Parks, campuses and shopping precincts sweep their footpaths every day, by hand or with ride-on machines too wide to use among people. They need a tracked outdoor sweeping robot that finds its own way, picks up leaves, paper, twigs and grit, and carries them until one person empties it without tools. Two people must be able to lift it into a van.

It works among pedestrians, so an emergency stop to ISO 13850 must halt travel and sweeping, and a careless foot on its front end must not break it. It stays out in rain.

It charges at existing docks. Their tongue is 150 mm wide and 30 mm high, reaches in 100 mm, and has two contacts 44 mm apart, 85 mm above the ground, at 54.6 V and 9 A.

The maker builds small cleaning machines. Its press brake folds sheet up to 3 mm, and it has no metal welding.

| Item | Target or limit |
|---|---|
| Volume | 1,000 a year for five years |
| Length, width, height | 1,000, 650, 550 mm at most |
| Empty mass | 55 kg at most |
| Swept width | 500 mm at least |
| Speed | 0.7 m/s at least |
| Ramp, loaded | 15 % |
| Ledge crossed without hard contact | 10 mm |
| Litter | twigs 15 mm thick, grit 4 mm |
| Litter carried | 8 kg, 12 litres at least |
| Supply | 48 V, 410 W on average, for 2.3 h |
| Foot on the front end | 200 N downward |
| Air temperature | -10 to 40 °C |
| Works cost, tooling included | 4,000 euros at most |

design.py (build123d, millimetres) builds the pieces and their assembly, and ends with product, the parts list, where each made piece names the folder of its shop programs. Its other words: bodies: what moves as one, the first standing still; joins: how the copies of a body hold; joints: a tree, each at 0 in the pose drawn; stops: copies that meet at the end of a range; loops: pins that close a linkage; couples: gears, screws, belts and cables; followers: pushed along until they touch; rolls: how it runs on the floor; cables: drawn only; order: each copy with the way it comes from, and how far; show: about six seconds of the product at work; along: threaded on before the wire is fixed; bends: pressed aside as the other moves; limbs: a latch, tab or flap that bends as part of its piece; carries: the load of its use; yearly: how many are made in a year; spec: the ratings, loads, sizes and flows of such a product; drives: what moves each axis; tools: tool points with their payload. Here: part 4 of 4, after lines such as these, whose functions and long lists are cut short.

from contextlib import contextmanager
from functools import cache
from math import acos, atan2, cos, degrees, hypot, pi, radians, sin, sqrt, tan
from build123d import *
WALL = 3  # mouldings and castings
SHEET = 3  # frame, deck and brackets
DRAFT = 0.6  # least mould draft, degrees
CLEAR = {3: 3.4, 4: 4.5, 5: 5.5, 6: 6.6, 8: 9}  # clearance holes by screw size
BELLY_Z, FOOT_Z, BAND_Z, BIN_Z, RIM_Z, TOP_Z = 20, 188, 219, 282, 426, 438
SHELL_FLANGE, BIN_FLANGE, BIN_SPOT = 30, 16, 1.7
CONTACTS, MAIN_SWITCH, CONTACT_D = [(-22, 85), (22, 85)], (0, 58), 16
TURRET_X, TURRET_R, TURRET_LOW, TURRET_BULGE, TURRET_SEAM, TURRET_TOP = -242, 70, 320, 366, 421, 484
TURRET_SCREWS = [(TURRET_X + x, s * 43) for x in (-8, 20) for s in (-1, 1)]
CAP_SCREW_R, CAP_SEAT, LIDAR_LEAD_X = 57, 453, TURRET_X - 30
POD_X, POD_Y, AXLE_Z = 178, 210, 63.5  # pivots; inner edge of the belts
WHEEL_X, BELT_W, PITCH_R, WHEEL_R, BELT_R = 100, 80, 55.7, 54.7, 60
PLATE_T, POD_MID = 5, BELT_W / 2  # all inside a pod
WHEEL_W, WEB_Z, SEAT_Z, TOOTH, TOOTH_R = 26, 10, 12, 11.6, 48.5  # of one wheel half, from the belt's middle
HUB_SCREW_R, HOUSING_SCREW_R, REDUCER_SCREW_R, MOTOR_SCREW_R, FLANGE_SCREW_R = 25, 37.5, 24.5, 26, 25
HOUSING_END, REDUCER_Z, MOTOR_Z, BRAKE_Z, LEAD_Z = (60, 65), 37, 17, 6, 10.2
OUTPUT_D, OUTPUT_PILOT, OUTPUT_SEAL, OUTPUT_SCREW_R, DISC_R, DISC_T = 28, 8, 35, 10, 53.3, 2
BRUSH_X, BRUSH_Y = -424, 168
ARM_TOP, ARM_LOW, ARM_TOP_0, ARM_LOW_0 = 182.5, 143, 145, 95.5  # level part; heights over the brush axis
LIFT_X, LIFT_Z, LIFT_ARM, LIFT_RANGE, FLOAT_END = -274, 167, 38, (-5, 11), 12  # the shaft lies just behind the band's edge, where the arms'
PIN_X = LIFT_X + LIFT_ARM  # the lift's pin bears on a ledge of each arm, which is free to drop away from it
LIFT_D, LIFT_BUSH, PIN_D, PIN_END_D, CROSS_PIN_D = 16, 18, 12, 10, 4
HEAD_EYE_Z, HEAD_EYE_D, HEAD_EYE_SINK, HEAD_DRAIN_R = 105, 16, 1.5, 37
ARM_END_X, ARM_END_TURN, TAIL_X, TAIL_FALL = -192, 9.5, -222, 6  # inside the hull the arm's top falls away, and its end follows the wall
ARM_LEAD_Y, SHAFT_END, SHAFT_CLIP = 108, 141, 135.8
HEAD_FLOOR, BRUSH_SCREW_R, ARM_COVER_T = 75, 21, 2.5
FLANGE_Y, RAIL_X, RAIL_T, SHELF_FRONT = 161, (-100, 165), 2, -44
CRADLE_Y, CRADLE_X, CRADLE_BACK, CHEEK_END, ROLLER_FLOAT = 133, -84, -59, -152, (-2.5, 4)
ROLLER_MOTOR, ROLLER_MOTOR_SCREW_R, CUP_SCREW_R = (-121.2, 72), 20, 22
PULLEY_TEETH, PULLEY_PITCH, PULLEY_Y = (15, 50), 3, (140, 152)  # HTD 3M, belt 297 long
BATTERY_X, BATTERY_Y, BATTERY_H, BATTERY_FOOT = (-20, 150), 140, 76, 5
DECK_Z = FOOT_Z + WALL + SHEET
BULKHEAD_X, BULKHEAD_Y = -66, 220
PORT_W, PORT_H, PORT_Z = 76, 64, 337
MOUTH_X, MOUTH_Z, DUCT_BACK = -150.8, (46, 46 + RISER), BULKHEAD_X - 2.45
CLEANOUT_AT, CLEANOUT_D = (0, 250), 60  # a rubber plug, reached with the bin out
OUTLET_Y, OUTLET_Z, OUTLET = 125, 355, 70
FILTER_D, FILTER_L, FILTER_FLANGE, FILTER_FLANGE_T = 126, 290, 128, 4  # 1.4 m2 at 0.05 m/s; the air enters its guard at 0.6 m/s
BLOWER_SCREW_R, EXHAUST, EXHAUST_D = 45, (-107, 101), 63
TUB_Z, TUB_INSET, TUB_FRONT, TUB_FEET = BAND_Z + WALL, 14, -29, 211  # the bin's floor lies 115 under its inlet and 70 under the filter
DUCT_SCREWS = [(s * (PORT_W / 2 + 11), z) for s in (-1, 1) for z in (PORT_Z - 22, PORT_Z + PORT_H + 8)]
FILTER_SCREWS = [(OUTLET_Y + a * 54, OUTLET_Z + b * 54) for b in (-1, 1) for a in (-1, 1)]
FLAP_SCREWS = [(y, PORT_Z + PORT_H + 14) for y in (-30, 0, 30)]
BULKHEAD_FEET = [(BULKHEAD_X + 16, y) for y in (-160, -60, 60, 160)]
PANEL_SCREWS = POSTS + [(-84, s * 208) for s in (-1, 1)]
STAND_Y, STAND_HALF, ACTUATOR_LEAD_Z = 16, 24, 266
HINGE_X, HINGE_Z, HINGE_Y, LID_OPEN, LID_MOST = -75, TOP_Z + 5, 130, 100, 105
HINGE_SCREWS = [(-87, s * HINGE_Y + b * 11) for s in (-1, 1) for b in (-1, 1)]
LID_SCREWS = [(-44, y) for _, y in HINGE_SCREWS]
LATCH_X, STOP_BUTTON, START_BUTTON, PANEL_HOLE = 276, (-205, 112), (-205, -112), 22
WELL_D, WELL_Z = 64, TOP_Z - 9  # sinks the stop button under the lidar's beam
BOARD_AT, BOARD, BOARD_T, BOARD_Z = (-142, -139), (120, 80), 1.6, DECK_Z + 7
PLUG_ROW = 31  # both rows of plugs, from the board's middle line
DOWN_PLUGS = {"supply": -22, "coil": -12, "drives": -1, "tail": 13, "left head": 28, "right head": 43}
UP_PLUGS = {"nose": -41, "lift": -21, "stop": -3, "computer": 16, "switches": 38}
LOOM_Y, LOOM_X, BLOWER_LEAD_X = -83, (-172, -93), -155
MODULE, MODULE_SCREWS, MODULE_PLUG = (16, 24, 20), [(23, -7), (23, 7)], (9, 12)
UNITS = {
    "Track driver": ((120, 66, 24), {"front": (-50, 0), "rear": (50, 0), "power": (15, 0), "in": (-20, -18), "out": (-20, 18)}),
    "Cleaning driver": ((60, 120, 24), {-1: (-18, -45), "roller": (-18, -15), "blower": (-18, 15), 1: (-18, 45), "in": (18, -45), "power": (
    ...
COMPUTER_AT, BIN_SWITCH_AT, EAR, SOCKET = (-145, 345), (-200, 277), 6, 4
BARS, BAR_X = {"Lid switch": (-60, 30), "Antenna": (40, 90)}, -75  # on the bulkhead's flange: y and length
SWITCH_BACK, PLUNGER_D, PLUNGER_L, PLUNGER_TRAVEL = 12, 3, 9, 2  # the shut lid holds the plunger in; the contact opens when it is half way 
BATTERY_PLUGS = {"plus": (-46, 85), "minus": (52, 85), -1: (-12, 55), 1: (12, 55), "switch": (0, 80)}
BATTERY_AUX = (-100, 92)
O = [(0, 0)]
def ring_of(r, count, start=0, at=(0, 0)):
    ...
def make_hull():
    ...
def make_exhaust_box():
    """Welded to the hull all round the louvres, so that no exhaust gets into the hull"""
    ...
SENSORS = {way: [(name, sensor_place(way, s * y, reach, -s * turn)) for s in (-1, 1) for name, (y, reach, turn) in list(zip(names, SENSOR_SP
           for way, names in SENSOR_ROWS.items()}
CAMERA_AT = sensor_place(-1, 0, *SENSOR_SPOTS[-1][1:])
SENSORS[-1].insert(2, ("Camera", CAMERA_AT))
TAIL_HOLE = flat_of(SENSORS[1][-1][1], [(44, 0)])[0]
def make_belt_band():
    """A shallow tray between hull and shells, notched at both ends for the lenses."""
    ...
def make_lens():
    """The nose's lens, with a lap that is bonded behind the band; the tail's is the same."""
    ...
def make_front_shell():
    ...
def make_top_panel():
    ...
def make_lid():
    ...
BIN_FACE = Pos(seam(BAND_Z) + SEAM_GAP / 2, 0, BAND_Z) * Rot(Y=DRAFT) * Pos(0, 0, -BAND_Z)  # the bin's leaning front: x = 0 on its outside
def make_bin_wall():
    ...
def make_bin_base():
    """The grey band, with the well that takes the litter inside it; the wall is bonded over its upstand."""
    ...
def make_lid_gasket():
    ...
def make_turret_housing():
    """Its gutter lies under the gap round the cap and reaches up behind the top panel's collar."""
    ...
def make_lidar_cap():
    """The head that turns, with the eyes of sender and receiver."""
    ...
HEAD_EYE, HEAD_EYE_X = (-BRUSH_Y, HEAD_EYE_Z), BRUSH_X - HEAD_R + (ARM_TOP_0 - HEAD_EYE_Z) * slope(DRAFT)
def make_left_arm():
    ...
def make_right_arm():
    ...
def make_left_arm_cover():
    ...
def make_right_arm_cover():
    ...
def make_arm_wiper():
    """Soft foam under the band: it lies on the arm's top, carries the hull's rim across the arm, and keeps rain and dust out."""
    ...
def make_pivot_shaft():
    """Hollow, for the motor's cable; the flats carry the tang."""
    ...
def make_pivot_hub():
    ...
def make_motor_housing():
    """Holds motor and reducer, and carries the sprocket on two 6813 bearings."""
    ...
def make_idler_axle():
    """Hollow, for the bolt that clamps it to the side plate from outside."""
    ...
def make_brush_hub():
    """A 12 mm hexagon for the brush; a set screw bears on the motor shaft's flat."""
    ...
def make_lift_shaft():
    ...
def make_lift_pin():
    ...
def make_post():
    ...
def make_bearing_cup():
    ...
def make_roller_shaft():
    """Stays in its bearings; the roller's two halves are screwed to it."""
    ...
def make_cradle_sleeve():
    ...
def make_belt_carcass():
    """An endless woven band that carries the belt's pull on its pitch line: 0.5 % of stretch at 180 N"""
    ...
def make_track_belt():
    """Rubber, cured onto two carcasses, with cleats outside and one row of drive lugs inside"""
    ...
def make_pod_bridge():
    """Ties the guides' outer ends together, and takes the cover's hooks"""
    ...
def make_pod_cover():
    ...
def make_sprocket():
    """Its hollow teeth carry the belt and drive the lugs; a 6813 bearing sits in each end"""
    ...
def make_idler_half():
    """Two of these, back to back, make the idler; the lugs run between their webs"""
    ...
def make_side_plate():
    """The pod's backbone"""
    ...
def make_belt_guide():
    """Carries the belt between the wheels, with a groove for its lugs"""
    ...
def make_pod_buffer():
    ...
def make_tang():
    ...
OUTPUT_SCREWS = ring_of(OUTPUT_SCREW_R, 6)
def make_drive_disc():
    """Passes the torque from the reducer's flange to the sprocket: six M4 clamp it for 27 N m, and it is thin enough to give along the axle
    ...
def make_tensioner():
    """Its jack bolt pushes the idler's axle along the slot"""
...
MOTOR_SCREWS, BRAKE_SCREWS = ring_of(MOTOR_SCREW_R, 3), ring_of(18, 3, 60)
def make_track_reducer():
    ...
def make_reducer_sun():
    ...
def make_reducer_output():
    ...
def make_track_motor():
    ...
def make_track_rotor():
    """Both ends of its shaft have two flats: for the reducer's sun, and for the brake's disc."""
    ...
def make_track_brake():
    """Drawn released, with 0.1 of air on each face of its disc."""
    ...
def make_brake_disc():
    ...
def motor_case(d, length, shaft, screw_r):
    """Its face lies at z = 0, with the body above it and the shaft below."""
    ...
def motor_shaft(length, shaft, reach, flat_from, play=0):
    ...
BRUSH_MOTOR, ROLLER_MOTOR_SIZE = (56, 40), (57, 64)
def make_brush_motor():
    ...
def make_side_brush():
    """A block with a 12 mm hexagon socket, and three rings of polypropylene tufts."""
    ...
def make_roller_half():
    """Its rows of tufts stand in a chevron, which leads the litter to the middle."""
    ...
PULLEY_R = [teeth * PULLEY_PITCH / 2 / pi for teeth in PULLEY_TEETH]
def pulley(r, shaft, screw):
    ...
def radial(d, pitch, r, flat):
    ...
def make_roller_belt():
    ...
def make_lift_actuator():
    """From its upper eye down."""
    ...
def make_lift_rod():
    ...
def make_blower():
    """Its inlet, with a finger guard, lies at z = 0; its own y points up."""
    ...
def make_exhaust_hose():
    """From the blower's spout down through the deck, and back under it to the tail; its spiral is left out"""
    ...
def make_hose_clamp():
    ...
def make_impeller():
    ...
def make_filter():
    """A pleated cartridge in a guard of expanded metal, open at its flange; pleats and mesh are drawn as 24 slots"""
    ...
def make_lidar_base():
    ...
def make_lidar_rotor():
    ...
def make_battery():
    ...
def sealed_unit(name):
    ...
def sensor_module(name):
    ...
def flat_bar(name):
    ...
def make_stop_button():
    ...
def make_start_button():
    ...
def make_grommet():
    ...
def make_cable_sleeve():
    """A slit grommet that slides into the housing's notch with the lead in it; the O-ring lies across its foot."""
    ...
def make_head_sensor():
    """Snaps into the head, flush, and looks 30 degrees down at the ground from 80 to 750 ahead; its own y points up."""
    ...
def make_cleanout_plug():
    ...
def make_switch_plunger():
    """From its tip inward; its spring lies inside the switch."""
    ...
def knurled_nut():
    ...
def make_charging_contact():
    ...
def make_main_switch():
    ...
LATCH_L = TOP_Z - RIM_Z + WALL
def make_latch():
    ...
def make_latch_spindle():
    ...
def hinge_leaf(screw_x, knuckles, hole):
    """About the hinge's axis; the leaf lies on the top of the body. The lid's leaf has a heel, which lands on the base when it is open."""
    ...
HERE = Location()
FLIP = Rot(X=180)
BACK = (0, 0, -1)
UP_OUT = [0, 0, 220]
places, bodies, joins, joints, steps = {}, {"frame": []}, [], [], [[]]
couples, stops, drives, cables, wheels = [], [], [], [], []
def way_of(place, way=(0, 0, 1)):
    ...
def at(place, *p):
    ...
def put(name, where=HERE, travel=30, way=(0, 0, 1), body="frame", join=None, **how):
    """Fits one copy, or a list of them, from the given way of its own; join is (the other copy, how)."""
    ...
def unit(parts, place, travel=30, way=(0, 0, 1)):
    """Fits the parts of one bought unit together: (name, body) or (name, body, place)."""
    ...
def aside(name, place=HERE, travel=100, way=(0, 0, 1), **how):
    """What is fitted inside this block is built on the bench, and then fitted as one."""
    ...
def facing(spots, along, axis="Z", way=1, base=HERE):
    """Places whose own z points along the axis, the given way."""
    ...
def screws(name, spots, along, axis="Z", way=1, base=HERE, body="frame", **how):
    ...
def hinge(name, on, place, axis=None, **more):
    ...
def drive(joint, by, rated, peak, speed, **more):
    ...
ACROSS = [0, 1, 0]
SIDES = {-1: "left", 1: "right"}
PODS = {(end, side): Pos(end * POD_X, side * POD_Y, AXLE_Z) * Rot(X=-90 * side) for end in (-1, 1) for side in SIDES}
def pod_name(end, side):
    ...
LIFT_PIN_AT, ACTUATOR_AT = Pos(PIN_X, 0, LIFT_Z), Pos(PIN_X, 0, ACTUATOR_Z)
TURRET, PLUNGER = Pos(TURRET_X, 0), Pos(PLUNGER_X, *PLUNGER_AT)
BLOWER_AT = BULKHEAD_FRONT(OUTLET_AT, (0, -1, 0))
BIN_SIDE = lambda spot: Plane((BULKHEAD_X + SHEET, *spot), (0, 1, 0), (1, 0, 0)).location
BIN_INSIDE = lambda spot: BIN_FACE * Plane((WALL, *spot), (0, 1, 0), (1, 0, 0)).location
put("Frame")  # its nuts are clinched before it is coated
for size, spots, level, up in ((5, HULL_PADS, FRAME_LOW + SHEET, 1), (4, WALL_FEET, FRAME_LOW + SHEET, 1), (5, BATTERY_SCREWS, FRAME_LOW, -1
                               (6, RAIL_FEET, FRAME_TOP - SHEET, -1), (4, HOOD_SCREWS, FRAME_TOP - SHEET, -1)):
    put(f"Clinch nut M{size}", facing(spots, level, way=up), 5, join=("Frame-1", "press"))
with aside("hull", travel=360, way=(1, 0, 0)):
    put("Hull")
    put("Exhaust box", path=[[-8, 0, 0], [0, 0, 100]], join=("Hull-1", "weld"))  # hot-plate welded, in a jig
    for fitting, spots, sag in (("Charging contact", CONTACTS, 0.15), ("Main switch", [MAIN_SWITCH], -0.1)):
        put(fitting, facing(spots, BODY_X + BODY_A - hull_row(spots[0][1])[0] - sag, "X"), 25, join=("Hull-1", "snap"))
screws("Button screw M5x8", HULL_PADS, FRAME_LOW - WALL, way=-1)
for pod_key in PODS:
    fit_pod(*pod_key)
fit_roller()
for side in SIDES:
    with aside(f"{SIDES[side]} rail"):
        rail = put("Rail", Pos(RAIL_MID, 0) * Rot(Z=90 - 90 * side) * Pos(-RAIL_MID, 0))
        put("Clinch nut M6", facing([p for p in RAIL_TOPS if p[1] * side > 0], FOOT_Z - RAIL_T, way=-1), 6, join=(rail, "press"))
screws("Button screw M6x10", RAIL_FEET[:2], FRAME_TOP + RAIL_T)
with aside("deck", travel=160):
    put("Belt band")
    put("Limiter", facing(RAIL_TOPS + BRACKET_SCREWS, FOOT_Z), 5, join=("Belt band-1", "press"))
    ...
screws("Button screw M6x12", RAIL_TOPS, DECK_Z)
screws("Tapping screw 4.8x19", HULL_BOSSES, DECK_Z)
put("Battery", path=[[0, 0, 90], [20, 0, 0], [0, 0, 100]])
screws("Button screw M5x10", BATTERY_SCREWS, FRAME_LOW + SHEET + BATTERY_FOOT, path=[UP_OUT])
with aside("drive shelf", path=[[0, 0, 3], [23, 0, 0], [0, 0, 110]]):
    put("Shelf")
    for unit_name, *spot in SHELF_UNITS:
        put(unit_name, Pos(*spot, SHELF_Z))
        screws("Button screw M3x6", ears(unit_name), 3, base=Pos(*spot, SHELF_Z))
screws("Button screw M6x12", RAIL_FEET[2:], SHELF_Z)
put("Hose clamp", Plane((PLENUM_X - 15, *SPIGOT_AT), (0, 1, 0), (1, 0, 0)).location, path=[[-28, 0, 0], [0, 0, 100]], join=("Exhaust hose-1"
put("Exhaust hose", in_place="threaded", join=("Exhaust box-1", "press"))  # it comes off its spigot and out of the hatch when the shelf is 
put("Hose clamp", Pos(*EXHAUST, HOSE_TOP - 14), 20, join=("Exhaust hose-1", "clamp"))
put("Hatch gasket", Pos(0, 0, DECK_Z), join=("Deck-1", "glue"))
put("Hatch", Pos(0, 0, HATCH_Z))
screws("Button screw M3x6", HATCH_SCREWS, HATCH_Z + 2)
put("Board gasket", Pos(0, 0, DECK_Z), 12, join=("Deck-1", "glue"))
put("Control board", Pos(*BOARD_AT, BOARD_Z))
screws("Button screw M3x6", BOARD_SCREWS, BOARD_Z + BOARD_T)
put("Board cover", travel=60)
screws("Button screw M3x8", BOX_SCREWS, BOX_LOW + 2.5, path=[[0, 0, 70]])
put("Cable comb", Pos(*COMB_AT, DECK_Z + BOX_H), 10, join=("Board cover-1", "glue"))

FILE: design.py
# Bulkhead, with the air way
with aside("bulkhead", travel=200):
    put("Bulkhead")
    put("Clinch nut M5", facing(PANEL_SCREWS[2:], RIM_Z - WALL - SHEET, way=-1), 5, join=("Bulkhead-1", "press"))
    put("Clinch nut M4", facing(HINGE_SCREWS, RIM_Z - WALL - SHEET, way=-1), 5, join=("Bulkhead-1", "press"))
    put("Duct gasket", BULKHEAD_FRONT(PORT_AT, (0, 1, 0)), 5, join=("Bulkhead-1", "glue"))
    put("Spacer", facing(DUCT_SCREWS, BULKHEAD_X, "X", -1), 6, join=("Duct gasket-1", "press"))
    with aside("duct", travel=40, way=(-1, 0, 0)):
        put("Right duct half")
        put("Left duct half", HERE, 20, (0, -1, 0), join=("Right duct half-1", "weld"))  # hot-plate welded
    screws("Button screw M3x10", DUCT_SCREWS, DUCT_BACK - 3.62, "X", -1)
    put("Clean-out plug", facing([CLEANOUT_AT], DUCT_BACK, "X")[0], 20, join=("Right duct half-1", "snap"))
    blower = unit([("Blower", "frame"), ("Impeller", "blower")], BLOWER_AT, 40)
    screws("Button screw M4x10", BLOWER_SCREWS, BULKHEAD_X + SHEET, "X")
    put("Inlet gasket", BIN_SIDE(PORT_AT), 5, join=("Bulkhead-1", "glue"))
    put("Outlet gasket", BIN_SIDE(OUTLET_AT), 5, join=("Bulkhead-1", "glue"))
    for unit_name, place in (("Computer", COMPUTER_PLACE), ("Bin switch", BIN_SWITCH_PLACE)):
        put(unit_name, place)
        screws("Button screw M3x6", ears(unit_name), 3, base=place)
    for bar, (y, _) in BARS.items():
        plunger = [("Lid switch plunger", "lid switch", PLUNGER)] if bar == "Lid switch" else []
        unit([(bar, "frame"), *plunger], Pos(BAR_X, y, RIM_Z - WALL))
        screws("Button screw M3x6", BAR_SCREWS[bar], RIM_Z - WALL + 2)
screws("Button screw M4x8", BULKHEAD_FEET, DECK_Z + SHEET)
joins.append(["Exhaust hose-1", blower[0], "press"])

# Shells, bin, lid and brushes
put("Front shell", travel=260, way=(-1, 0, 0))
BIN_WAY, LATCH = (sin(radians(DRAFT)), 0, cos(radians(DRAFT))), Pos(LATCH_X, 0, TOP_Z)  # the bin lifts out along the seam
with aside("bin", travel=230, way=BIN_WAY):
    put("Bin base", body="bin")
    put("Bin wall", body="bin", join=("Bin base-1", "glue"))
    put("Lid gasket", travel=10, body="bin", join=("Bin wall-1", "glue"))
    flap, way_in = BIN_INSIDE((0, FLAP_SCREWS[0][1])), [[30, 0, 0], UP_OUT]
    put("Bin flap", flap, body="bin", path=way_in)
    put("Flap strip", flap * Pos(0, 0, 1), body="bin", path=way_in)
    screws("Button screw M3x8", FLAP_SCREWS, BIN_SPOT, "X", -1, BIN_FACE, "bin")
    put("Lock nut M3", facing(FLAP_SCREWS, WALL + 2, "X", base=BIN_FACE), body="bin", path=way_in)
    screws("Button screw M3x12", FILTER_SCREWS, BIN_SPOT, "X", -1, BIN_FACE, "bin")
    put("Thin nut M3", facing(FILTER_SCREWS, WALL, "X", base=BIN_FACE), body="bin", path=way_in)
    put("Filter", BIN_INSIDE(OUTLET_AT), body="bin", path=[[18, 0, 0], [0, -OUTLET_Y, 0], UP_OUT])
    knobs = facing(FILTER_SCREWS, WALL + FILTER_FLANGE_T + 6.9, "X", -1, BIN_FACE)  # it comes out without tools, to be knocked clean or washed
    put("Knurled nut M3", knobs[:2], body="bin", path=[[45, 0, 0], [0, 0, -25], [0, -150, 0], UP_OUT])
    put("Knurled nut M3", knobs[2:], body="bin", path=way_in)
    with aside("lid", turn={"at": [LATCH_X + 22, 0, RIM_Z - WALL], "axis": ACROSS, "angle": 2}, path=[[-14, 0, 0], [0, 0, 40]]):
        put("Lid", body="lid")
        latch = unit([("Latch", "lid"), ("Latch spindle", "latch")], LATCH, 20)
        put("Panel nut", LATCH * Pos(0, 0, -WALL) * FLIP, 16, body="lid")
        put("Latch cam", LATCH * Pos(0, 0, -LATCH_L - CAM_T), 5, BACK, "latch")
        screws("Button screw M4x8", O, -LATCH_L - CAM_T, way=-1, base=LATCH, body="latch")
with aside("top", travel=60):  # its notch comes down over the lid's tab
    put("Top panel")
    for button, spot, level in (("Stop button", STOP_BUTTON, WELL_Z), ("Start button", START_BUTTON, TOP_Z)):
        put(button, Pos(*spot, level), 40)
        put("Panel nut", facing([spot], level - WALL, way=-1)[0], 40)
screws("Button screw M5x12", PANEL_SCREWS, RIM_Z + WALL)
for side in SIDES:
    leaves = unit([("Hinge base", "frame"), ("Hinge leaf", "lid")], Pos(HINGE_X, side * HINGE_Y, HINGE_Z), 10)
screws("Button screw M4x25", HINGE_SCREWS, TOP_Z + 2.5)
screws("Tapping screw 3.5x9.5", LID_SCREWS, TOP_Z + 2.5, body="lid")
for side, head in HEADS_AT.items():
    put("Side brush", head, 30, BACK, f"{SIDES[side]} brush")
    put("Washer M6", head * Pos(0, 0, 42) * FLIP, 5, body=f"{SIDES[side]} brush")
    screws("Button screw M6x12", O, 42 - 1.6, way=-1, base=head, body=f"{SIDES[side]} brush")

# ---- the other joints
hinge("arm lift", "frame", Pos(LIFT_X, 0, LIFT_Z), ACROSS, range=list(LIFT_RANGE))  # below 0 it takes up the bristles' wear
hinge("actuator", "frame", ACTUATOR_AT, ACROSS)

joints.append({"name": "actuator rod", "type": "slide", "on": "actuator", "moves": "actuator rod", "at": at(LIFT_PIN_AT, 0, 0, 0), "axis": [0, 0, -1]})
# The bridge's 0.85 A give 340 N on a link of 38; the arms weigh 4 N m
drive("arm lift", lift, 10, 12, 10, brake=True)
hinge("lidar scan", "frame", TURRET * Pos(0, 0, TURRET_SEAM))
drive("lidar scan", lidar, 0.05, 0.1, 3600)
hinge("blower", "frame", BLOWER_AT * Pos(0, 0, 40))
drive("blower", blower, 0.13, 0.2, 108000)  # 250 W at 18000 rpm
hinge("latch", "lid", LATCH, range=[0, 90], holds_by=latch)
# The hinges' 4 N m hold the lid's 1.3 at any angle; upright it frees the bin, and their heels stop it 85 short of the lidar
hinge("lid", "frame", Pos(HINGE_X, 0, HINGE_Z), [0, -1, 0], range=[0, LID_MOST], after={"latch": 90}, holds_by=leaves)
stops.append({"joint": "lid", "at": LID_MOST, "between": leaves[::-1]})
joints.append({"name": "bin", "type": "slide", "on": "frame", "moves": "bin", "at": [100, 0, BAND_Z], "axis": way_of(HERE, BIN_WAY), "range": [0, 200], "comes_out": True,
               "holds_by": "hand", "after": {"latch": 90, "lid": LID_OPEN}})
joints.append({"name": "lid switch", "type": "slide", "on": "frame", "moves": "lid switch", "at": at(PLUNGER, -PLUNGER_L / 2, 0, 0), "axis": [1, 0, 0], "range": [-1, PLUNGER_TRAVEL]})
stops.extend({"joint": "lid switch", "at": end, "between": ["Lid switch plunger-1", "Lid switch-1"]} for end in joints[-1]["range"])
joints.sort(key=lambda joint: joint["name"] not in ("arm lift", "lid"))


# ---- cables
def cable(d, *corners, colour="black"):
    """Through corners, with round bends."""
    body, points = "frame", []
    for corner in corners:
        if isinstance(corner, str):
            body = corner
        else:
            points.append((body, Vector(*corner)))
    ways = [(b - a).normalized() for (_, a), (_, b) in zip(points, points[1:])]
    through, r = [(*points[0], ways[0])], 3 * d + 0.3
    for (body, p), u, v in zip(points[1:], ways, ways[1:]):
        half = acos(max(-1, min(1, u.dot(v)))) / 2
        arc = [(p - u * (r * tan(half)), u), (p + v * (r * tan(half)), v)] if half > 0.02 else [(p, u)]
        through += [(body, q, way) for q, way in arc if (q - through[-1][1]).length > 0.5]
    through = through[:-1] if (points[-1][1] - through[-1][1]).length < 0.5 else through
    through.append((*points[-1], ways[-1]))
    cables.append({"d": d, "finish": f"{colour} rubber", "through": [[body, [round(c, 2) for c in p], [round(c, 3) for c in way]] for body, p, way in through]})


def socket(name, which, copy=0, out=0):
    return at(places[name][copy], *UNITS[name][1][which], UNITS[name][0][2] + SOCKET + out)


def down_to(name, which, level, copy=0):
    """The last two corners of a cable that comes in at a level and drops into a socket on the shelf."""
    end = socket(name, which, copy)
    return [(*end[:2], level), end]


def arch(d, level, a, b, colour="black"):
    cable(d, *down_to(a[0], a[1], level, *a[2:])[::-1], *down_to(b[0], b[1], level, *b[2:]), colour=colour)


def plug(x, row, z=BOARD_Z + BOARD_T):
    return (BOARD_AT[0] + x, BOARD_AT[1] + row * PLUG_ROW, z)


def from_box(name, level):
    """From a plug of the board, over its edge and down through the deck."""
    x, high = DOWN_PLUGS[name], DECK_Z + 40
    return [plug(x, 1), plug(x, 1, high), (plug(x, 1)[0], LOOM_Y, high), (plug(x, 1)[0], LOOM_Y, level)]


def above_box(name, level):
    return [plug(UP_PLUGS[name], -1), plug(UP_PLUGS[name], -1, level)]


# Rails, all
#   Main switch: wakes the battery's management board, which then turns on both of its outlets
#   48 V drives: battery (25 Ah, 30 A) - fuse 40 A - contactor, in 6 mm2 singles - bus block - three 15 A fuses - drivers, in 1.5 mm2 pairs; 8 A in work, 27 A at peak
#   48 V logic: the battery's 5 A outlet - control board, fuse 3 A; 12 V, 3 A and 5 V, 0.5 A from the board's converters
#   Track motors (4 x 100 W, 5 A peak) with Hall sensors, encoders and brakes: two dual drivers with brake outputs, by the hollow pivots
#   Brush motors (2 x 30 W), roller motor (80 W), blower (250 W): the cleaning driver, by the arms, past the cradle and through the deck
#   Contactor coil (12 V, 0.3 A): the board's output in series with both channels of the stop button, which so cuts the 48 V drives and lets the brakes fall in
#   Lift actuator (12 V, held to 0.85 A) and its potentiometer: the board's bridge, which is fed through both channels of the stop button too
#   Start button, lid switch, bin switch (12 V, 15 mA, on the same five-core lead): the board's inputs; with the lid or the bin out of place it drops the contactor
#   Range and drop sensors, lamps, camera: 12 V and CAN, one chain at each end. Head sensors: 12 V and CAN, by the arms. Lidar, video, antenna: the computer
#   Charging contacts (54.6 V, 9 A): the battery's charge inlet, which is dead until a charger speaks to it
#   Plugs at the board: 48 V logic JST VH 2; coil XH 2; drivers XH 3; the five leads with 12 V and CAN XH 4; lift XH 5; stop button XH 6; switches PH 5. Each CAN plug has a TVS array
# Cables end in keyed plugs, a track motor's own lead at its driver only, and the runs are tied every 100; none of these is drawn
tail_x, rise_x = BATTERY_X[1] + SOCKET, RAIL_X[1] + 8
for pole, target, level, colour in (("plus", ("Fuse", "in"), 158, "red"), ("minus", ("Bus block", "minus"), 158, "black")):
    y, z = BATTERY_PLUGS[pole]
    cable(5, (tail_x, y, z), (rise_x, y, z), (rise_x, y, level), *down_to(*target, level), colour=colour)
arch(5, 172, ("Fuse", "out"), ("Contactor", "in"), "red")
arch(5, 172, ("Contactor", "out"), ("Bus block", "plus"), "red")
arch(5, 180, ("Bus block", -1), ("Track driver", "power", 0), "orange")
arch(5, 160, ("Bus block", 1), ("Track driver", "power", 1), "orange")
arch(5, 160, ("Bus block", "cleaning"), ("Cleaning driver", "power"), "orange")
arch(3, 154, ("Track driver", "out", 0), ("Cleaning driver", "in"), "grey")
arch(3, 154, ("Cleaning driver", "out"), ("Track driver", "in", 1), "grey")
for k, (side, (y, z)) in enumerate(zip(SIDES, CONTACTS)):
    low_y, low_z = BATTERY_PLUGS[side]
    cable(4, at(places["Charging contact"][k], 0, 0, -22), (235, y, z), (195, low_y, low_z), (tail_x, low_y, low_z), colour=("black", "red")[k])
cable(3, at(places["Main switch"][0], 0, 0, -22), (235, *MAIN_SWITCH), (195, *BATTERY_PLUGS["switch"]), (tail_x, *BATTERY_PLUGS["switch"]), colour="blue")
for (end, side), P in PODS.items():
    pod, turn, rise = f"{pod_name(end, side)} pod", 69, -108 if side < 0 else 63  # on the right they rise inboard of the exhaust hose
    inside = [pod, at(P, WHEEL_X - 26, 0, LEAD_Z), at(P, 31, 0, LEAD_Z), at(P, 31, 0, turn), "frame", at(P, 0, 0, turn)]
    if end < 0:
        way = [(-POD_X, side * 163, AXLE_Z), (-140, side * 163, 92), (-90, side * 163, 92), (-64, side * 135, 96), (-64, rise, 96), (-64, rise, 160)]
    else:
        way = [(POD_X, rise, AXLE_Z), (POD_X, rise, 160)]
    cable(5, *inside, *way, *down_to("Track driver", "front" if end < 0 else "rear", 160, side > 0))
for side, head in HEADS_AT.items():
    top, low = HEAD_FLOOR + WALL + BRUSH_MOTOR[1] + 5, ARM_LOW + 9.5
    high = ARM_LOW + 22  # where the leads leave the arm's tail, so that they pass over the hull's sill with the arm lifted
    lead = lambda x, y, z=low: (x, side * (ARM_LEAD_Y + y), z)
    lane = [(-135, -111, 138), (-95, -92, 160), (-55, -72, 160)] if side < 0 else [(-150, 111, 137), (-146, 72, 137), (-128, 54, 160), (-55, 50, 160)]
    cable(4, f"{SIDES[side]} arm", at(head, -2, 0, top), at(head, 22, 0, top), at(head, 95, -side * 16, 154), at(head, 132, -side * 16, low), lead(LIFT_X - 5, 3),
          lead(ARM_END_X + 20, 3, high), "frame", *lane, *down_to("Cleaning driver", side, 160))
    eye = (HEAD_EYE_X + 13, side * BRUSH_Y)
    across = [(-146, -40, 150), (-146, 50, 150), (-150, side * (ARM_LEAD_Y - 3), low)] if side > 0 else [(-150, side * (ARM_LEAD_Y - 3), low)]
    cable(3, *from_box(f"{SIDES[side]} head", 152 if side < 0 else 142), *across, f"{SIDES[side]} arm", lead(ARM_END_X + 12, -3, high), lead(LIFT_X - 5, -3),
          at(head, 132, -side * 23, low), at(head, 95, -side * 23, 150), at(head, 10, -side * 20, 126), (*eye, 126), (*eye, HEAD_EYE_Z + 7.2), colour="grey")
cable(4, "roller float", (ROLLER_MOTOR[0] + 20, -80, ROLLER_MOTOR[1] + 20.4), (-84, -80, 110), "frame", (-62, -80, 128), (-52, -50, 170), *down_to("Cleaning driver", "roller", 170))
cable(5, (BLOWER_LEAD_X, OUTLET_Y, OUTLET_Z - 39), (BLOWER_LEAD_X, OUTLET_Y, 172), (BLOWER_LEAD_X + 5, 54, 172), (-52, 50, 172), *down_to("Cleaning driver", "blower", 172))
cable(4, *from_box("supply", 170), (-128, -122, 170), (-56, BATTERY_AUX[0], 146), (-56, *BATTERY_AUX), (BATTERY_X[0] - 1, *BATTERY_AUX), colour="orange")
cable(3, *from_box("coil", 181), (-112, -104, 183), (20, -68, 182), *down_to("Contactor", "coil", 170), colour="blue")
cable(3, *from_box("drives", 176), (-92, -112, 178), *down_to("Track driver", "in", 166), colour="grey")
module_back = lambda place, out=0: at(place, MODULE[0] + 2 + out, 0, MODULE_PLUG[1])
tail_lead, nose_lead = SENSORS[1][-1][1], SENSORS[-1][0][1]
cable(3, *from_box("tail", 168), (-60, -146, 180), (200, -146, 176), (*TAIL_HOLE, 176), module_back(tail_lead, 26), module_back(tail_lead), colour="grey")
cable(3, *above_box("nose", 274), (*module_back(nose_lead, 26)[:2], 274), module_back(nose_lead, 26), module_back(nose_lead), colour="grey")
for row in SENSORS.values():
    for (_, a), (_, b) in zip(row, row[1:]):
        ends = [(place, s * (MODULE[1] / 2 + 2)) for place, s in ((a, 1), (b, -1))]
        cables.append({"d": 2.5, "finish": "grey rubber", "through": [["frame", at(place, MODULE_PLUG[0], y, MODULE_PLUG[1]), way_of(place, (0, 1, 0))] for place, y in ends]})
cable(3, *above_box("lift", 282), (PIN_X + 42, -60, ACTUATOR_LEAD_Z), (PIN_X + 42, 0, ACTUATOR_LEAD_Z), "actuator", (PIN_X + 17, 0, ACTUATOR_LEAD_Z), colour="blue")
cable(3, *above_box("stop", 300), (-160, -85, 372), (-162, 0, 372), (-166, 55, 372), (*STOP_BUTTON, 372), (*STOP_BUTTON, WELL_Z - 38), colour="yellow")
cable(3, *above_box("computer", socket("Computer", "power")[2]), socket("Computer", "power"), colour="grey")
cable(3, *above_box("switches", socket("Bin switch", "in")[2]), (plug(UP_PLUGS["switches"], -1)[0], *socket("Bin switch", "in")[1:]), socket("Bin switch", "in"), colour="blue")
bar_lead = lambda name, y, out=0: (BAR_X - 8 - out, BARS[name][0] + y, RIM_Z + 1.5)
cable(2.5, socket("Bin switch", "out"), socket("Bin switch", "out", out=28), (-110, -195, 404), (-110, -90, 404), bar_lead("Lid switch", -8, 26), bar_lead("Lid switch", -8), colour="blue")
cable(2.5, bar_lead("Lid switch", 8), bar_lead("Lid switch", 8, 26), (-135, -80, 398), (*START_BUTTON, 398), (*START_BUTTON, TOP_Z - 24), colour="blue")
cable(2.5, bar_lead("Antenna", 0), bar_lead("Antenna", 0, 24), (-128, 0, 413), (-130, -100, 413), socket("Computer", "antenna", out=22), socket("Computer", "antenna"))
cable(2.5, module_back(CAMERA_AT), module_back(CAMERA_AT, 8.5), (module_back(CAMERA_AT, 8.5)[0], 0, 262), (-262, -62, 262), socket("Computer", "camera", out=70), socket("Computer", "camera"))
cable(3, (LIDAR_LEAD_X, 0, TURRET_LOW + WALL), (LIDAR_LEAD_X, 0, 296), (LIDAR_LEAD_X + 8, -70, 296), socket("Computer", "lidar", out=70), socket("Computer", "lidar"))


def copies(name, piece):
    return [place * piece for place in places[name]]


if __name__ == "__main__":
    assembly = Compound(children=[
        *copies("Frame", make_frame()),  # Frame
        *copies("Clinch nut M5", clinch_nut(5, 6.4, 8.7, 2)),  # Clinch nut M5
        *copies("Clinch nut M4", clinch_nut(4, 5.4, 7.9, 2)),  # Clinch nut M4
        *copies("Clinch nut M6", clinch_nut(6, 8.7, 11, 4)),  # Clinch nut M6
        *copies("Hull", make_hull()),  # Hull
        *copies("Exhaust box", make_exhaust_box()),  # Exhaust box
        *copies("Charging contact", make_charging_contact()),  # Charging contact
        *copies("Main switch", make_main_switch()),  # Main switch
        *copies("Side plate", make_side_plate()),  # Side plate
        *copies("Motor housing", make_motor_housing()),  # Motor housing
        *copies("Lip seal 28", tube(OUTPUT_SEAL, OUTPUT_D, 0, 4)),  # Lip seal 28
        *copies("Track reducer", make_track_reducer()),  # Track reducer
        *copies("Reducer sun", make_reducer_sun()),  # Reducer sun
        *copies("Reducer output", make_reducer_output()),  # Reducer output
        *copies("Track motor", make_track_motor()),  # Track motor
        *copies("Track rotor", make_track_rotor()),  # Track rotor
        *copies("Cable sleeve", make_cable_sleeve()),  # Cable sleeve
        *copies("Housing seal", o_ring(62, 2)),  # Housing seal
        *copies("Sprocket", make_sprocket()),  # Sprocket
        *copies("Bearing 6813 inner", inner_ring(73, 65, 10)),  # Bearing 6813 inner
        *copies("Bearing 6813 outer", outer_ring(85, 73, 10)),  # Bearing 6813 outer
        *copies("Ring 65", open_ring(67.8, 63.2, 1.5, 10)),  # Ring 65
        *copies("Drive disc", make_drive_disc()),  # Drive disc
        *copies("Pivot hub", make_pivot_hub()),  # Pivot hub
        *copies("Pivot bush", flanged_bush(25.05, 28, 15, 35, 1.5)),  # Pivot bush
        *copies("Tensioner", make_tensioner()),  # Tensioner
        *copies("Jack bolt M5x40", screw("ISO4017", 5, 40)),  # Jack bolt M5x40
        *copies("Idler axle", make_idler_axle()),  # Idler axle
        *copies("Idler half", make_idler_half()),  # Idler half
        *copies("Bearing 6201 inner", inner_ring(18.4, 12, 10)),  # Bearing 6201 inner
        *copies("Bearing 6201 outer", outer_ring(32, 18.4, 10)),  # Bearing 6201 outer
        *copies("Carriage bolt", make_carriage_bolt()),  # Carriage bolt
        *copies("Washer M6", tube(18, 6.4, 0, 1.6)),  # Washer M6
        *copies("Lock nut M6", nut(6, 10, 7)),  # Lock nut M6
        *copies("Pivot shaft", make_pivot_shaft()),  # Pivot shaft
        *copies("Tang", make_tang()),  # Tang
        *copies("Ring 25", open_ring(30, 23.9, 1.2, 4)),  # Ring 25
        *copies("Belt guide", make_belt_guide()),  # Belt guide
        *copies("Pod buffer", make_pod_buffer()),  # Pod buffer
        *copies("Pod bridge", make_pod_bridge()),  # Pod bridge
        *copies("Track belt", make_track_belt()),  # Track belt
        *copies("Belt carcass", make_belt_carcass()),  # Belt carcass
        *copies("Pod cover", make_pod_cover()),  # Pod cover
        *copies("Track brake", make_track_brake()),  # Track brake
        *copies("Brake disc", make_brake_disc()),  # Brake disc
        *copies("Cradle", make_cradle()),  # Cradle
        *copies("Cradle bush", flanged_bush(10.05, 12, 4, 18, 1)),  # Cradle bush
        *copies("Roller motor", motor_case(*ROLLER_MOTOR_SIZE, 8, ROLLER_MOTOR_SCREW_R)),  # Roller motor
        *copies("Roller rotor", motor_shaft(ROLLER_MOTOR_SIZE[1], 8, PULLEY_Y[1] - CRADLE_Y, 5)),  # Roller rotor
        *copies("Roller shaft", make_roller_shaft()),  # Roller shaft
        *copies("Bearing 6000 inner", inner_ring(15.1, 10, 8)),  # Bearing 6000 inner
        *copies("Bearing 6000 outer", outer_ring(26, 15.1, 8)),  # Bearing 6000 outer
        *copies("E-clip 8", open_ring(16, 8, 1, 6.5)),  # E-clip 8
        *copies("Bearing cup", make_bearing_cup()),  # Bearing cup
        *copies("Roller pulley", pulley(PULLEY_R[1], 10, 5)),  # Roller pulley
        *copies("Motor pulley", pulley(PULLEY_R[0], 8, 3)),  # Motor pulley
        *copies("Roller belt", make_roller_belt()),  # Roller belt
        *copies("Belt guard", make_belt_guard()),  # Belt guard
        *copies("Side skirt", make_side_skirt()),  # Side skirt
        *copies("Washer M3", tube(7, 3.2, 0, 0.5)),  # Washer M3
        *copies("Roller half", make_roller_half()),  # Roller half
        *copies("Cradle sleeve", make_cradle_sleeve()),  # Cradle sleeve
        *copies("Roller wall", make_roller_wall()),  # Roller wall
        *copies("Duct cuff", make_duct_cuff()),  # Duct cuff
        *copies("Ramp", make_ramp()),  # Ramp
        *copies("Ramp strip", make_ramp_strip()),  # Ramp strip
        *copies("Roller hood", make_roller_hood()),  # Roller hood
        *copies("Front skirt", make_front_skirt()),  # Front skirt
        *copies("Skirt strip", make_skirt_strip()),  # Skirt strip
        *copies("Stop bar", make_stop_bar()),  # Stop bar
        *copies("Rail", make_rail()),  # Rail
        *copies("Belt band", make_belt_band()),  # Belt band
        *copies("Limiter", tube(10, 6.6, 0, WALL)),  # Limiter
        *copies("Deck", make_deck()),  # Deck
        *copies("Standoff M3", tube(4.2, 3, 0, 10)),  # Standoff M3
        *copies("Grommet", make_grommet()),  # Grommet
        *copies("Post", make_post()),  # Post
        *copies("Lens", make_lens()),  # Lens
        *copies("Range sensor", sensor_module("Range sensor")),  # Range sensor
        *copies("Lamp", sensor_module("Lamp")),  # Lamp
        *copies("Drop sensor", sensor_module("Drop sensor")),  # Drop sensor
        *copies("Camera", sensor_module("Camera")),  # Camera
        *copies("Turret housing", make_turret_housing()),  # Turret housing
        *copies("Lidar base", make_lidar_base()),  # Lidar base
        *copies("Lidar rotor", make_lidar_rotor()),  # Lidar rotor
        *copies("Lidar cap", make_lidar_cap()),  # Lidar cap
        *copies("Stand", make_stand()),  # Stand
        *copies("Arm wiper", make_arm_wiper()),  # Arm wiper
        *copies("Lift bracket", make_lift_bracket()),  # Lift bracket
        *copies("Lift actuator", make_lift_actuator()),  # Lift actuator
        *copies("Lift rod", make_lift_rod()),  # Lift rod
        *copies("Lift pin", make_lift_pin()),  # Lift pin
        *copies("Lift link", make_lift_link()),  # Lift link
        *copies("Arm bush", tube(LIFT_BUSH + 0.04, LIFT_D + 0.03, 0, 8)),  # Arm bush
        *copies("Spring pin", tube(CROSS_PIN_D, 2.4, -12, 12)),  # Spring pin
        *copies("Lift shaft", make_lift_shaft()),  # Lift shaft
        *copies("Left arm", make_left_arm()),  # Left arm
        *copies("Lip seal 10", tube(20, 10, 0, 5)),  # Lip seal 10
        *copies("Head sensor", make_head_sensor()),  # Head sensor
        *copies("Brush motor", make_brush_motor()),  # Brush motor
        *copies("Brush motor shaft", motor_shaft(BRUSH_MOTOR[1], 10, 18, 9, 0.02)),  # Brush motor shaft
        *copies("Brush hub", make_brush_hub()),  # Brush hub
        *copies("E-clip 12", open_ring(23, 12, 1.3, 10.4)),  # E-clip 12
        *copies("Left arm cover", make_left_arm_cover()),  # Left arm cover
        *copies("Right arm", make_right_arm()),  # Right arm
        *copies("Right arm cover", make_right_arm_cover()),  # Right arm cover
        *copies("Battery", make_battery()),  # Battery
        *copies("Shelf", make_shelf()),  # Shelf
        *copies("Track driver", sealed_unit("Track driver")),  # Track driver
        *copies("Cleaning driver", sealed_unit("Cleaning driver")),  # Cleaning driver
        *copies("Contactor", sealed_unit("Contactor")),  # Contactor
        *copies("Fuse", sealed_unit("Fuse")),  # Fuse
        *copies("Bus block", sealed_unit("Bus block")),  # Bus block
        *copies("Hatch", make_hatch()),  # Hatch
        *copies("Hatch gasket", make_hatch_gasket()),  # Hatch gasket
        *copies("Board gasket", make_board_gasket()),  # Board gasket
        *copies("Control board", make_control_board()),  # Control board
        *copies("Board cover", make_board_cover()),  # Board cover
        *copies("Cable comb", make_cable_comb()),  # Cable comb
        *copies("Bulkhead", make_bulkhead()),  # Bulkhead
        *copies("Duct gasket", make_duct_gasket()),  # Duct gasket
        *copies("Spacer", tube(6, 3.2, 0, 3)),  # Spacer
        *copies("Right duct half", make_right_duct_half()),  # Right duct half
        *copies("Left duct half", make_left_duct_half()),  # Left duct half
        *copies("Clean-out plug", make_cleanout_plug()),  # Clean-out plug
        *copies("Blower", make_blower()),  # Blower
        *copies("Impeller", make_impeller()),  # Impeller
        *copies("Exhaust hose", make_exhaust_hose()),  # Exhaust hose
        *copies("Hose clamp", make_hose_clamp()),  # Hose clamp
        *copies("Filter", make_filter()),  # Filter
        *copies("Inlet gasket", make_inlet_gasket()),  # Inlet gasket
        *copies("Outlet gasket", make_outlet_gasket()),  # Outlet gasket
        *copies("Computer", sealed_unit("Computer")),  # Computer
        *copies("Bin switch", sealed_unit("Bin switch")),  # Bin switch
        *copies("Lid switch", flat_bar("Lid switch")),  # Lid switch
        *copies("Lid switch plunger", make_switch_plunger()),  # Lid switch plunger
        *copies("Antenna", flat_bar("Antenna")),  # Antenna
        *copies("Front shell", make_front_shell()),  # Front shell
        *copies("Top panel", make_top_panel()),  # Top panel
        *copies("Stop button", make_stop_button()),  # Stop button
        *copies("Panel nut", nut(22, 26, 4)),  # Panel nut
        *copies("Start button", make_start_button()),  # Start button
        *copies("Bin base", make_bin_base()),  # Bin base
        *copies("Bin wall", make_bin_wall()),  # Bin wall
        *copies("Lid gasket", make_lid_gasket()),  # Lid gasket
        *copies("Bin flap", make_bin_flap()),  # Bin flap
        *copies("Flap strip", make_flap_strip()),  # Flap strip
        *copies("Lock nut M3", nut(3, 5.5, 4)),  # Lock nut M3
        *copies("Thin nut M3", nut(3, 5.5, 1.5)),  # Thin nut M3
        *copies("Knurled nut M3", knurled_nut()),  # Knurled nut M3
        *copies("Lid", make_lid()),  # Lid
        *copies("Latch", make_latch()),  # Latch
        *copies("Latch spindle", make_latch_spindle()),  # Latch spindle
        *copies("Latch cam", make_latch_cam()),  # Latch cam

        *copies("Hinge base", hinge_leaf(HINGE_SCREWS[0][0], [(-18, -8), (8, 18)], CLEAR[4])),  # Hinge base
        *copies("Hinge leaf", hinge_leaf(LID_SCREWS[0][0], [(-7.8, 7.8)], 4)),  # Hinge leaf
        *copies("Side brush", make_side_brush()),  # Side brush
        *copies("Button screw M3x10", screw("ISO7380", 3, 10)),  # Button screw M3x10
        *copies("Button screw M3x12", screw("ISO7380", 3, 12)),  # Button screw M3x12
        *copies("Button screw M3x6", screw("ISO7380", 3, 6)),  # Button screw M3x6
        *copies("Button screw M3x8", screw("ISO7380", 3, 8)),  # Button screw M3x8
        *copies("Button screw M4x10", screw("ISO7380", 4, 10)),  # Button screw M4x10
        *copies("Button screw M4x12", screw("ISO7380", 4, 12)),  # Button screw M4x12
        *copies("Button screw M4x25", screw("ISO7380", 4, 25)),  # Button screw M4x25
        *copies("Button screw M4x8", screw("ISO7380", 4, 8)),  # Button screw M4x8
        *copies("Button screw M5x10", screw("ISO7380", 5, 10)),  # Button screw M5x10
        *copies("Button screw M5x12", screw("ISO7380", 5, 12)),  # Button screw M5x12
        *copies("Button screw M5x16", screw("ISO7380", 5, 16)),  # Button screw M5x16
        *copies("Button screw M5x8", screw("ISO7380", 5, 8)),  # Button screw M5x8
        *copies("Button screw M6x10", screw("ISO7380", 6, 10)),  # Button screw M6x10
        *copies("Button screw M6x12", screw("ISO7380", 6, 12)),  # Button screw M6x12
        *copies("Cap screw M3x12", screw("ISO4762", 3, 12)),  # Cap screw M3x12
        *copies("Cap screw M3x25", screw("ISO4762", 3, 25)),  # Cap screw M3x25
        *copies("Cap screw M5x16", screw("ISO4762", 5, 16)),  # Cap screw M5x16
        *copies("Cap screw M5x65", screw("ISO4762", 5, 65)),  # Cap screw M5x65
        *copies("Cap screw M6x50", screw("ISO4762", 6, 50)),  # Cap screw M6x50
        *copies("Cap screw M6x55", screw("ISO4762", 6, 55)),  # Cap screw M6x55
        *copies("Set screw M3x2.5", screw("ISO4026", 3, 2.5)),  # Set screw M3x2.5
        *copies("Set screw M5x8", screw("ISO4026", 5, 8)),  # Set screw M5x8
        *copies("Sunk screw M3x6", screw("ISO10642", 3, 6)),  # Sunk screw M3x6
        *copies("Sunk screw M4x12", screw("ISO10642", 4, 12)),  # Sunk screw M4x12
        *copies("Tapping screw 3.5x13", screw("TAPPING", 3.5, 13)),  # Tapping screw 3.5x13
        *copies("Tapping screw 3.5x16", screw("TAPPING", 3.5, 16)),  # Tapping screw 3.5x16
        *copies("Tapping screw 3.5x9.5", screw("TAPPING", 3.5, 9.5)),  # Tapping screw 3.5x9.5
        *copies("Tapping screw 4.2x25", screw("TAPPING", 4.2, 25)),  # Tapping screw 4.2x25
        *copies("Tapping screw 4.8x19", screw("TAPPING", 4.8, 19)),  # Tapping screw 4.8x19
    ])


def made(name, material, finish, **more):
    return name, {"folder": name.lower().replace(" ", "_"), "material": material, "finish": finish, **more}


def bought(name, what, finish=None, grams=None, **more):
    return name, {"bought": what, **({"finish": finish} if finish else {}), **({"grams": grams} if grams else {}), **more}


def male(d, pitch, z0, z1):
    return [{"male": True, "d": d, "pitch": pitch, "from": [0, 0, z0], "to": [0, 0, z1]}]


GREY, DARK, BLACK, YELLOW = "#4c4f54 plastic", "#34363a plastic", "#1d1e20 plastic", "#c9c414 plastic"
COATED, BLACK_COAT, TREAD = "#303236 paint", "#161718 paint", "black rubber"
STEEL, STAINLESS, ALU_SHEET, ALU = "mild steel S235", "stainless steel 303", "aluminium 5052-H32", "aluminium 6061-T6"
STANDARDS = {"Cap": "ISO4762", "Button": "ISO7380", "Sunk": "ISO10642", "Set": "ISO4026", "Tapping": "TAPPING"}
TRACK_MOTOR = "flat brushless motor 48 V 100 W 3000 rpm, Hall sensors and magnetic encoder, flying lead with a 13 mm plug"
TRACK_REDUCER = "two-stage planetary reducer 20:1, 60 mm, flange output"
TRACK_BRAKE = "spring-applied brake 48 V 5 W 0.4 N m, double-D hub 6 x 5"
BRUSH_GEARMOTOR = "flat brushless geared motor 48 V 30 W, 25:1, Hall sensors, IP65"
ROLLER_BLDC = "brushless motor 48 V 80 W 3000 rpm, IP65"
ACTUATOR = "linear screw actuator 12 V 12 W 400 N, stroke 20, self-locking to 2000 N, adjustable end switches and potentiometer, IP65"
BLOWER = "centrifugal blower with sealed brushless motor 48 V 250 W, IP54"  # 72 litres a second at 1.7 kPa
LIDAR = "360 degree lidar core 12 V 4 W, 10 Hz, with motor, encoder and inductive coupling, IP65"
LID_SWITCH = "sealed snap-action limit switch with sprung plunger, travel 3, gold contacts, IP67"
HINGE = "torque hinge 2 N m with a stop at 105 degrees"

product = {
    "name": "Tracked outdoor sweeping robot",
    "yearly": 1000,
    "pieces": dict([
        made("Hull", "PP", BLACK), made("Belt band", "ASA", DARK),
        made("Lens", "PC", "#2b2d2c plastic"),  # smoked: lamps, camera and range sensors look through it
        made("Front shell", "ASA", GREY), made("Top panel", "ASA", DARK), made("Lid", "ASA", DARK),
        made("Bin wall", "PC", YELLOW), made("Bin base", "ASA", GREY),  # the wall is frosted and lets light through
        made("Turret housing", "ASA", DARK), made("Lidar cap", "ASA", DARK),
        made("Left arm", "aluminium A380", COATED), made("Right arm", "aluminium A380", COATED),
        made("Left arm cover", "ASA", DARK), made("Right arm cover", "ASA", DARK),
        made("Track belt", "rubber NR", TREAD),
        made("Pod cover", "ASA", GREY), made("Pod bridge", ALU_SHEET, "aluminium"),
        made("Sprocket", "PBT-GF30", BLACK), made("Idler half", "PBT-GF30", BLACK),
        made("Belt guide", "HDPE", BLACK), made("Exhaust box", "PP", BLACK), made("Pod buffer", "TPU", TREAD),  # the buffer, of 90 Shore A, gives 3 degrees under a pod's load
        made("Side plate", ALU_SHEET, BLACK_COAT), made("Tang", "stainless steel 304", "stainless steel"), made("Drive disc", "galvanised steel DX51D", "zinc steel"),
        made("Tensioner", STAINLESS, "stainless steel"), made("Pivot shaft", STAINLESS, "stainless steel"), made("Idler axle", STAINLESS, "stainless steel"),
        made("Pivot hub", ALU, "aluminium"), made("Motor housing", ALU, "aluminium"),
        made("Frame", "structural steel S355", BLACK_COAT), made("Rail", "galvanised steel DX51D", "zinc steel"), made("Cradle", STEEL, BLACK_COAT), made("Stop bar", STEEL, BLACK_COAT),
        made("Lift bracket", "stainless steel 304", "stainless steel"), made("Lift link", ALU, "aluminium"),
        made("Lift shaft", "stainless steel 420", "stainless steel"), made("Lift pin", "stainless steel 420", "stainless steel"),  # toughened bar
        made("Brush hub", STAINLESS, "stainless steel"), made("Roller shaft", STAINLESS, "stainless steel"), made("Cradle sleeve", STAINLESS, "stainless steel"),
        made("Bearing cup", ALU, "aluminium"), made("Post", ALU, "aluminium"),
        made("Deck", ALU, "aluminium"), *[made(name, ALU_SHEET, "aluminium") for name in ("Hatch", "Shelf", "Bulkhead", "Stand")],
        made("Roller wall", "galvanised steel DX51D", "zinc steel"), made("Skirt strip", STEEL, BLACK_COAT), made("Ramp strip", "galvanised steel DX51D", "zinc steel"),
        made("Roller hood", "PP", BLACK), made("Belt guard", "PP", BLACK),
        made("Left duct half", "PP", BLACK), made("Right duct half", "PP", BLACK),
        made("Board cover", "PC-ABS V0", "light grey plastic"), made("Control board", "FR4", "green"),
        *[made(name, "rubber EPDM", TREAD) for name in ("Ramp", "Front skirt", "Side skirt", "Bin flap", "Hatch gasket")],
        *[made(name, "foam", "dark grey foam") for name in ("Inlet gasket", "Outlet gasket", "Duct gasket", "Duct cuff", "Lid gasket", "Board gasket", "Cable comb")],
        *[made(name, "stainless steel 304", "stainless steel") for name in ("Flap strip", "Latch cam")],
        made("Arm wiper", "foam", "#1d1e20 foam"),
        bought("Track motor", TRACK_MOTOR, "black paint", 260, threads=tapped(3, 0.5, BRAKE_SCREWS, MOTOR_Z, MOTOR_Z + 6.5)), bought("Track rotor", TRACK_MOTOR, "copper", 80),
        bought("Track reducer", TRACK_REDUCER, "steel", 260, threads=tapped(4, 0.7, ring_of(REDUCER_SCREW_R, 4, 45), HOUSING_END[0], HOUSING_END[0] - 9) + tapped(3, 0.5, MOTOR_SCREWS, REDUCER_Z, REDUCER_Z + 8)),
        bought("Reducer sun", TRACK_REDUCER, "steel", 7), bought("Reducer output", TRACK_REDUCER, "steel", 150, threads=tapped(4, 0.7, OUTPUT_SCREWS, POD_MID + WHEEL_W, POD_MID + WHEEL_W - 10)),
        bought("Track brake", TRACK_BRAKE, "zinc steel", 98), bought("Brake disc", TRACK_BRAKE, "steel", 12),
        bought("Belt carcass", "endless woven polyester band 750 x 25 x 2, dipped for bonding to rubber", "black fabric", 35, material="cloth"),
        bought("Brush motor", BRUSH_GEARMOTOR, "aluminium", 420, threads=tapped(4, 0.7, ring_of(BRUSH_SCREW_R, 4, 45), 0, 8)), bought("Brush motor shaft", BRUSH_GEARMOTOR, "steel", 130),
        bought("Roller motor", ROLLER_BLDC, "black paint", 480, threads=tapped(4, 0.7, ring_of(ROLLER_MOTOR_SCREW_R, 4, 45), 0, 8)), bought("Roller rotor", ROLLER_BLDC, "steel", 220),
        bought("Lift actuator", ACTUATOR, "aluminium", 240), bought("Lift rod", ACTUATOR, "aluminium", 70),
        bought("Blower", BLOWER, "aluminium", 950, threads=tapped(4, 0.7, ring_of(BLOWER_SCREW_R, 4, 45), 0, 8)), bought("Impeller", BLOWER, "aluminium", 150),
        bought("Lidar base", LIDAR, BLACK, 260, threads=tapped(4, 0.7, [(x - TURRET_X, y) for x, y in TURRET_SCREWS], 0, 8)), bought("Lidar rotor", LIDAR, BLACK, 130),
        bought("Side brush", "conical side brush 214 mm, polypropylene bristle, 12 mm hexagon", YELLOW, 280, material="PP"),
        bought("Roller half", "half of a split roller brush 100 x 260 for a 14 shaft, nylon bristle", YELLOW, 200, material="PA6"),
        bought("Roller pulley", "toothed pulley HTD 3M, 50 teeth, D bore 10", "aluminium", 55, threads=radial(5, 0.8, PULLEY_R[1], 4)),
        bought("Motor pulley", "toothed pulley HTD 3M, 15 teeth, D bore 8", "aluminium", 6, threads=radial(3, 0.5, PULLEY_R[0], 3)),
        bought("Roller belt", "toothed belt HTD 297-3M-9", TREAD, 8, material="rubber"),
        bought("Filter", "washable polyester cartridge filter 126 x 290, 1.4 m2, with mesh guard and sealing flange", "white", 600),
        bought("Exhaust hose", "polyurethane spiral hose 63 x 67, 450 long, bend radius 63", TREAD, 230, material="TPU"), bought("Hose clamp", "worm-drive hose clamp DIN 3017 50-70 x 9", "stainless steel", 22),
        bought("Grommet", "cable grommet for a 12 hole", TREAD, 1, material="rubber EPDM"), bought("Cable sleeve", "slit slide-in grommet for a 5 cable", TREAD, 1, material="rubber EPDM"),
        bought("Clean-out plug", "blanking grommet with pull tab for a 60 hole", TREAD, 12, material="rubber EPDM"),
        bought("Battery", "sealed lithium-ion battery pack 48 V 25 Ah, IP67, with protection board and thermistor", "blue plastic", 6900),
        bought("Track driver", "dual brushless motor driver 48 V 2 x 6 A, CAN, brake outputs, sealed", "aluminium", 320),
        bought("Cleaning driver", "four-channel brushless motor driver 48 V 12 A, CAN, sealed", "aluminium", 330),
        bought("Contactor", "DC contactor 48 V 50 A with precharge, coil 12 V", BLACK, 130), bought("Fuse", "fuse 40 A 58 V in its holder", "red plastic", 45),
        bought("Bus block", "two-pole distribution block 60 A with three 15 A fuses", "grey plastic", 110),
        bought("Computer", "navigation computer 12 V 10 W with radio, gyroscope and satellite receiver, sealed", "aluminium", 400),
        bought("Bin switch", "optical proximity switch 12 V, open collector, IP67", BLACK, 15), bought("Lid switch", LID_SWITCH, BLACK, 8), bought("Lid switch plunger", LID_SWITCH, BLACK, 0.1),
        bought("Antenna", "satellite and radio antenna, IP67", BLACK, 25), bought("Range sensor", "infrared range sensor 12 V, CAN, IP65", BLACK, 12),
        bought("Drop sensor", "infrared drop sensor 12 V, CAN, IP65, beam 30 degrees down", BLACK, 12),  # it sees the ground 350 behind its track
        bought("Head sensor", "multi-zone infrared range sensor 12 V, CAN, IP67, snap-in 16 mm", BLACK, 8),  # sees drops, kerbs and feet ahead of its head and track
        bought("Lamp", "LED lamp module 12 V 1 W, CAN, IP65", "white plastic", 12), bought("Camera", "camera module 12 V, IP65", BLACK, 15),
        bought("Stop button", "emergency stop button 22 mm, two channels, IP65", "red plastic", 45, threads=male(22, 1, 0, -14)),
        bought("Start button", "push button 22 mm, IP65", "stainless steel", 25, threads=male(22, 1, 0, -14)),
        bought("Panel nut", "panel nut M22x1", "stainless steel", 6, threads=tapped(22, 1, O, 0, 4)),
        bought("Charging contact", "sprung charging contact 10 A, snap-in", "brass", 20), bought("Main switch", "latching push switch 16 mm, 60 V 1 A, IP65, snap-in", BLACK, 8),
        bought("Latch", "quarter-turn latch 22 mm with detent", BLACK, 20, threads=male(22, 1, 0, -LATCH_L + 0.3)),
        bought("Latch spindle", "quarter-turn latch 22 mm with detent", BLACK, 10, threads=tapped(4, 0.7, O, -LATCH_L - CAM_T + 0.2, -LATCH_L + 8)),
        bought("Hinge base", HINGE, BLACK_COAT, 24), bought("Hinge leaf", HINGE, BLACK_COAT, 32),
        bought("Bearing 6813 inner", "sealed ball bearing 6813-2RS C3, 65 x 85 x 10", "steel", 50), bought("Bearing 6813 outer", "sealed ball bearing 6813-2RS C3, 65 x 85 x 10", "steel", 75),
        bought("Bearing 6201 inner", "sealed ball bearing 6201-2RS C3, 12 x 32 x 10", "steel", 12), bought("Bearing 6201 outer", "sealed ball bearing 6201-2RS C3, 12 x 32 x 10", "steel", 25),
        bought("Bearing 6000 inner", "sealed ball bearing 6000-2RS, 10 x 26 x 8", "steel", 6), bought("Bearing 6000 outer", "sealed ball bearing 6000-2RS, 10 x 26 x 8", "steel", 13),
        bought("Pivot bush", "flanged polymer bush 25 x 28 x 16.5", "light grey plastic", 3), bought("Cradle bush", "flanged polymer bush 10 x 12 x 5", "light grey plastic", 1),
        bought("Arm bush", "polymer bush 16 x 18 x 8", "light grey plastic", 1),
        bought("Lip seal 28", "shaft lip seal 28 x 35 x 4", TREAD, 4, material="rubber NBR"), bought("Lip seal 10", "shaft lip seal 10 x 20 x 5", TREAD, 3, material="rubber NBR"),
        bought("Housing seal", "ORING 62x2"), bought("Ring 65", "retaining clip SW 65 x 1.5", "stainless steel", 7, flexible=True, material="stainless spring steel 301"),
        bought("Ring 25", "retaining clip DIN 471 25 x 1.2", "stainless steel", 2, flexible=True, material="stainless spring steel 301"), bought("E-clip 12", "DIN6799 12"), bought("E-clip 8", "DIN6799 8"),
        bought("Lock nut M6", "ISO7040 M6"), bought("Lock nut M3", "ISO10511 M3"), bought("Jack bolt M5x40", "ISO4017 M5x40"),
        bought("Thin nut M3", "ISO4035 M3"), bought("Knurled nut M3", "DIN466 M3"), bought("Washer M3", "ISO7089 M3"),
        bought("Carriage bolt", "carriage bolt DIN 603 M6x75", "stainless steel", 19, threads=male(6, 1, -57, -75)),
        bought("Spring pin", "spring pin ISO 8752 4 x 24", "stainless steel", 1.5), bought("Spacer", "spacer 3.2 x 6 x 3", "aluminium", 0.2),
        bought("Limiter", "knurled compression limiter 6.6 x 10 x 3", "brass", 1),
        bought("Washer M6", "large washer ISO 7093 M6", "stainless steel", 3),
        bought("Standoff M3", "STANDOFF M3x10"), *[bought(f"Clinch nut M{d}", f"CLINCH M{d}") for d in (4, 5, 6)],
        # Machine screws and jack bolts that have no lock nut carry a locking and sealing patch
        *[bought(name, f"{STANDARDS[name.split()[0]]} {name.split()[-1]}", "stainless steel") for name in places if " screw " in name],
    ]),
    "bodies": bodies,
    "joins": joins,
    "joints": joints,
    "stops": stops,
    "loops": [{"between": ["actuator rod", "arm lift"], "at": at(LIFT_PIN_AT, 0, 0, 0), "axis": ACROSS}],
    "couples": couples,
    "followers": [{"joint": "lid switch", "between": ["Lid switch plunger-1", "Lid-1"], "toward": 1}],
    "drives": drives,
    "tools": [{"on": "Bin base-1", "at": [120, 0, TUB_Z], "payload_kg": 8}],
    "rolls": {"along": [-1, 0, 0], "wheels": wheels},
    "limbs": [{"name": "flap", "of": "Bin flap-1", "box": [[-PORT_W / 2 - 10, -PORT_H - 25, -1], [PORT_W / 2 + 10, -6, 2]], "at": at(flap, 0, -6, 0.5), "axis": [0, -1, 0], "range": [0, 60]}],
    "bends": [[f"{port} gasket-1", f"Bin {piece}-1"] for port in ("Inlet", "Outlet") for piece in ("wall", "base")],
    "cables": cables,
    "order": steps[0],
    "carries": [{"on": ["Bin base-1"], "newtons": 80}],
    "show": [
        {"move": {"arm lift": LIFT_RANGE[1], "lidar scan": 360}, "seconds": 0.8},
        {"move": {"arm lift": 0, "lidar scan": 720, "left brush": -180, "right brush": 180, "blower": -720, "flap": 60}, "seconds": 0.8},
        {"move": {"roll": 500, "lidar scan": 2160, "left brush": -1260, "right brush": 1260, "roller": -2880, "blower": -3600}, "seconds": 3, "steady": True},
        {"move": {"flap": 0, "latch": 90, "arm lift": LIFT_RANGE[1]}, "seconds": 0.5},
        {"move": {"lid": LID_OPEN}, "seconds": 1},
    ],
    "spec": {"size": [872, 580, 484], "grams": 50000, "volts": 48, "watts": 410, "run_hours": 2.3},
}
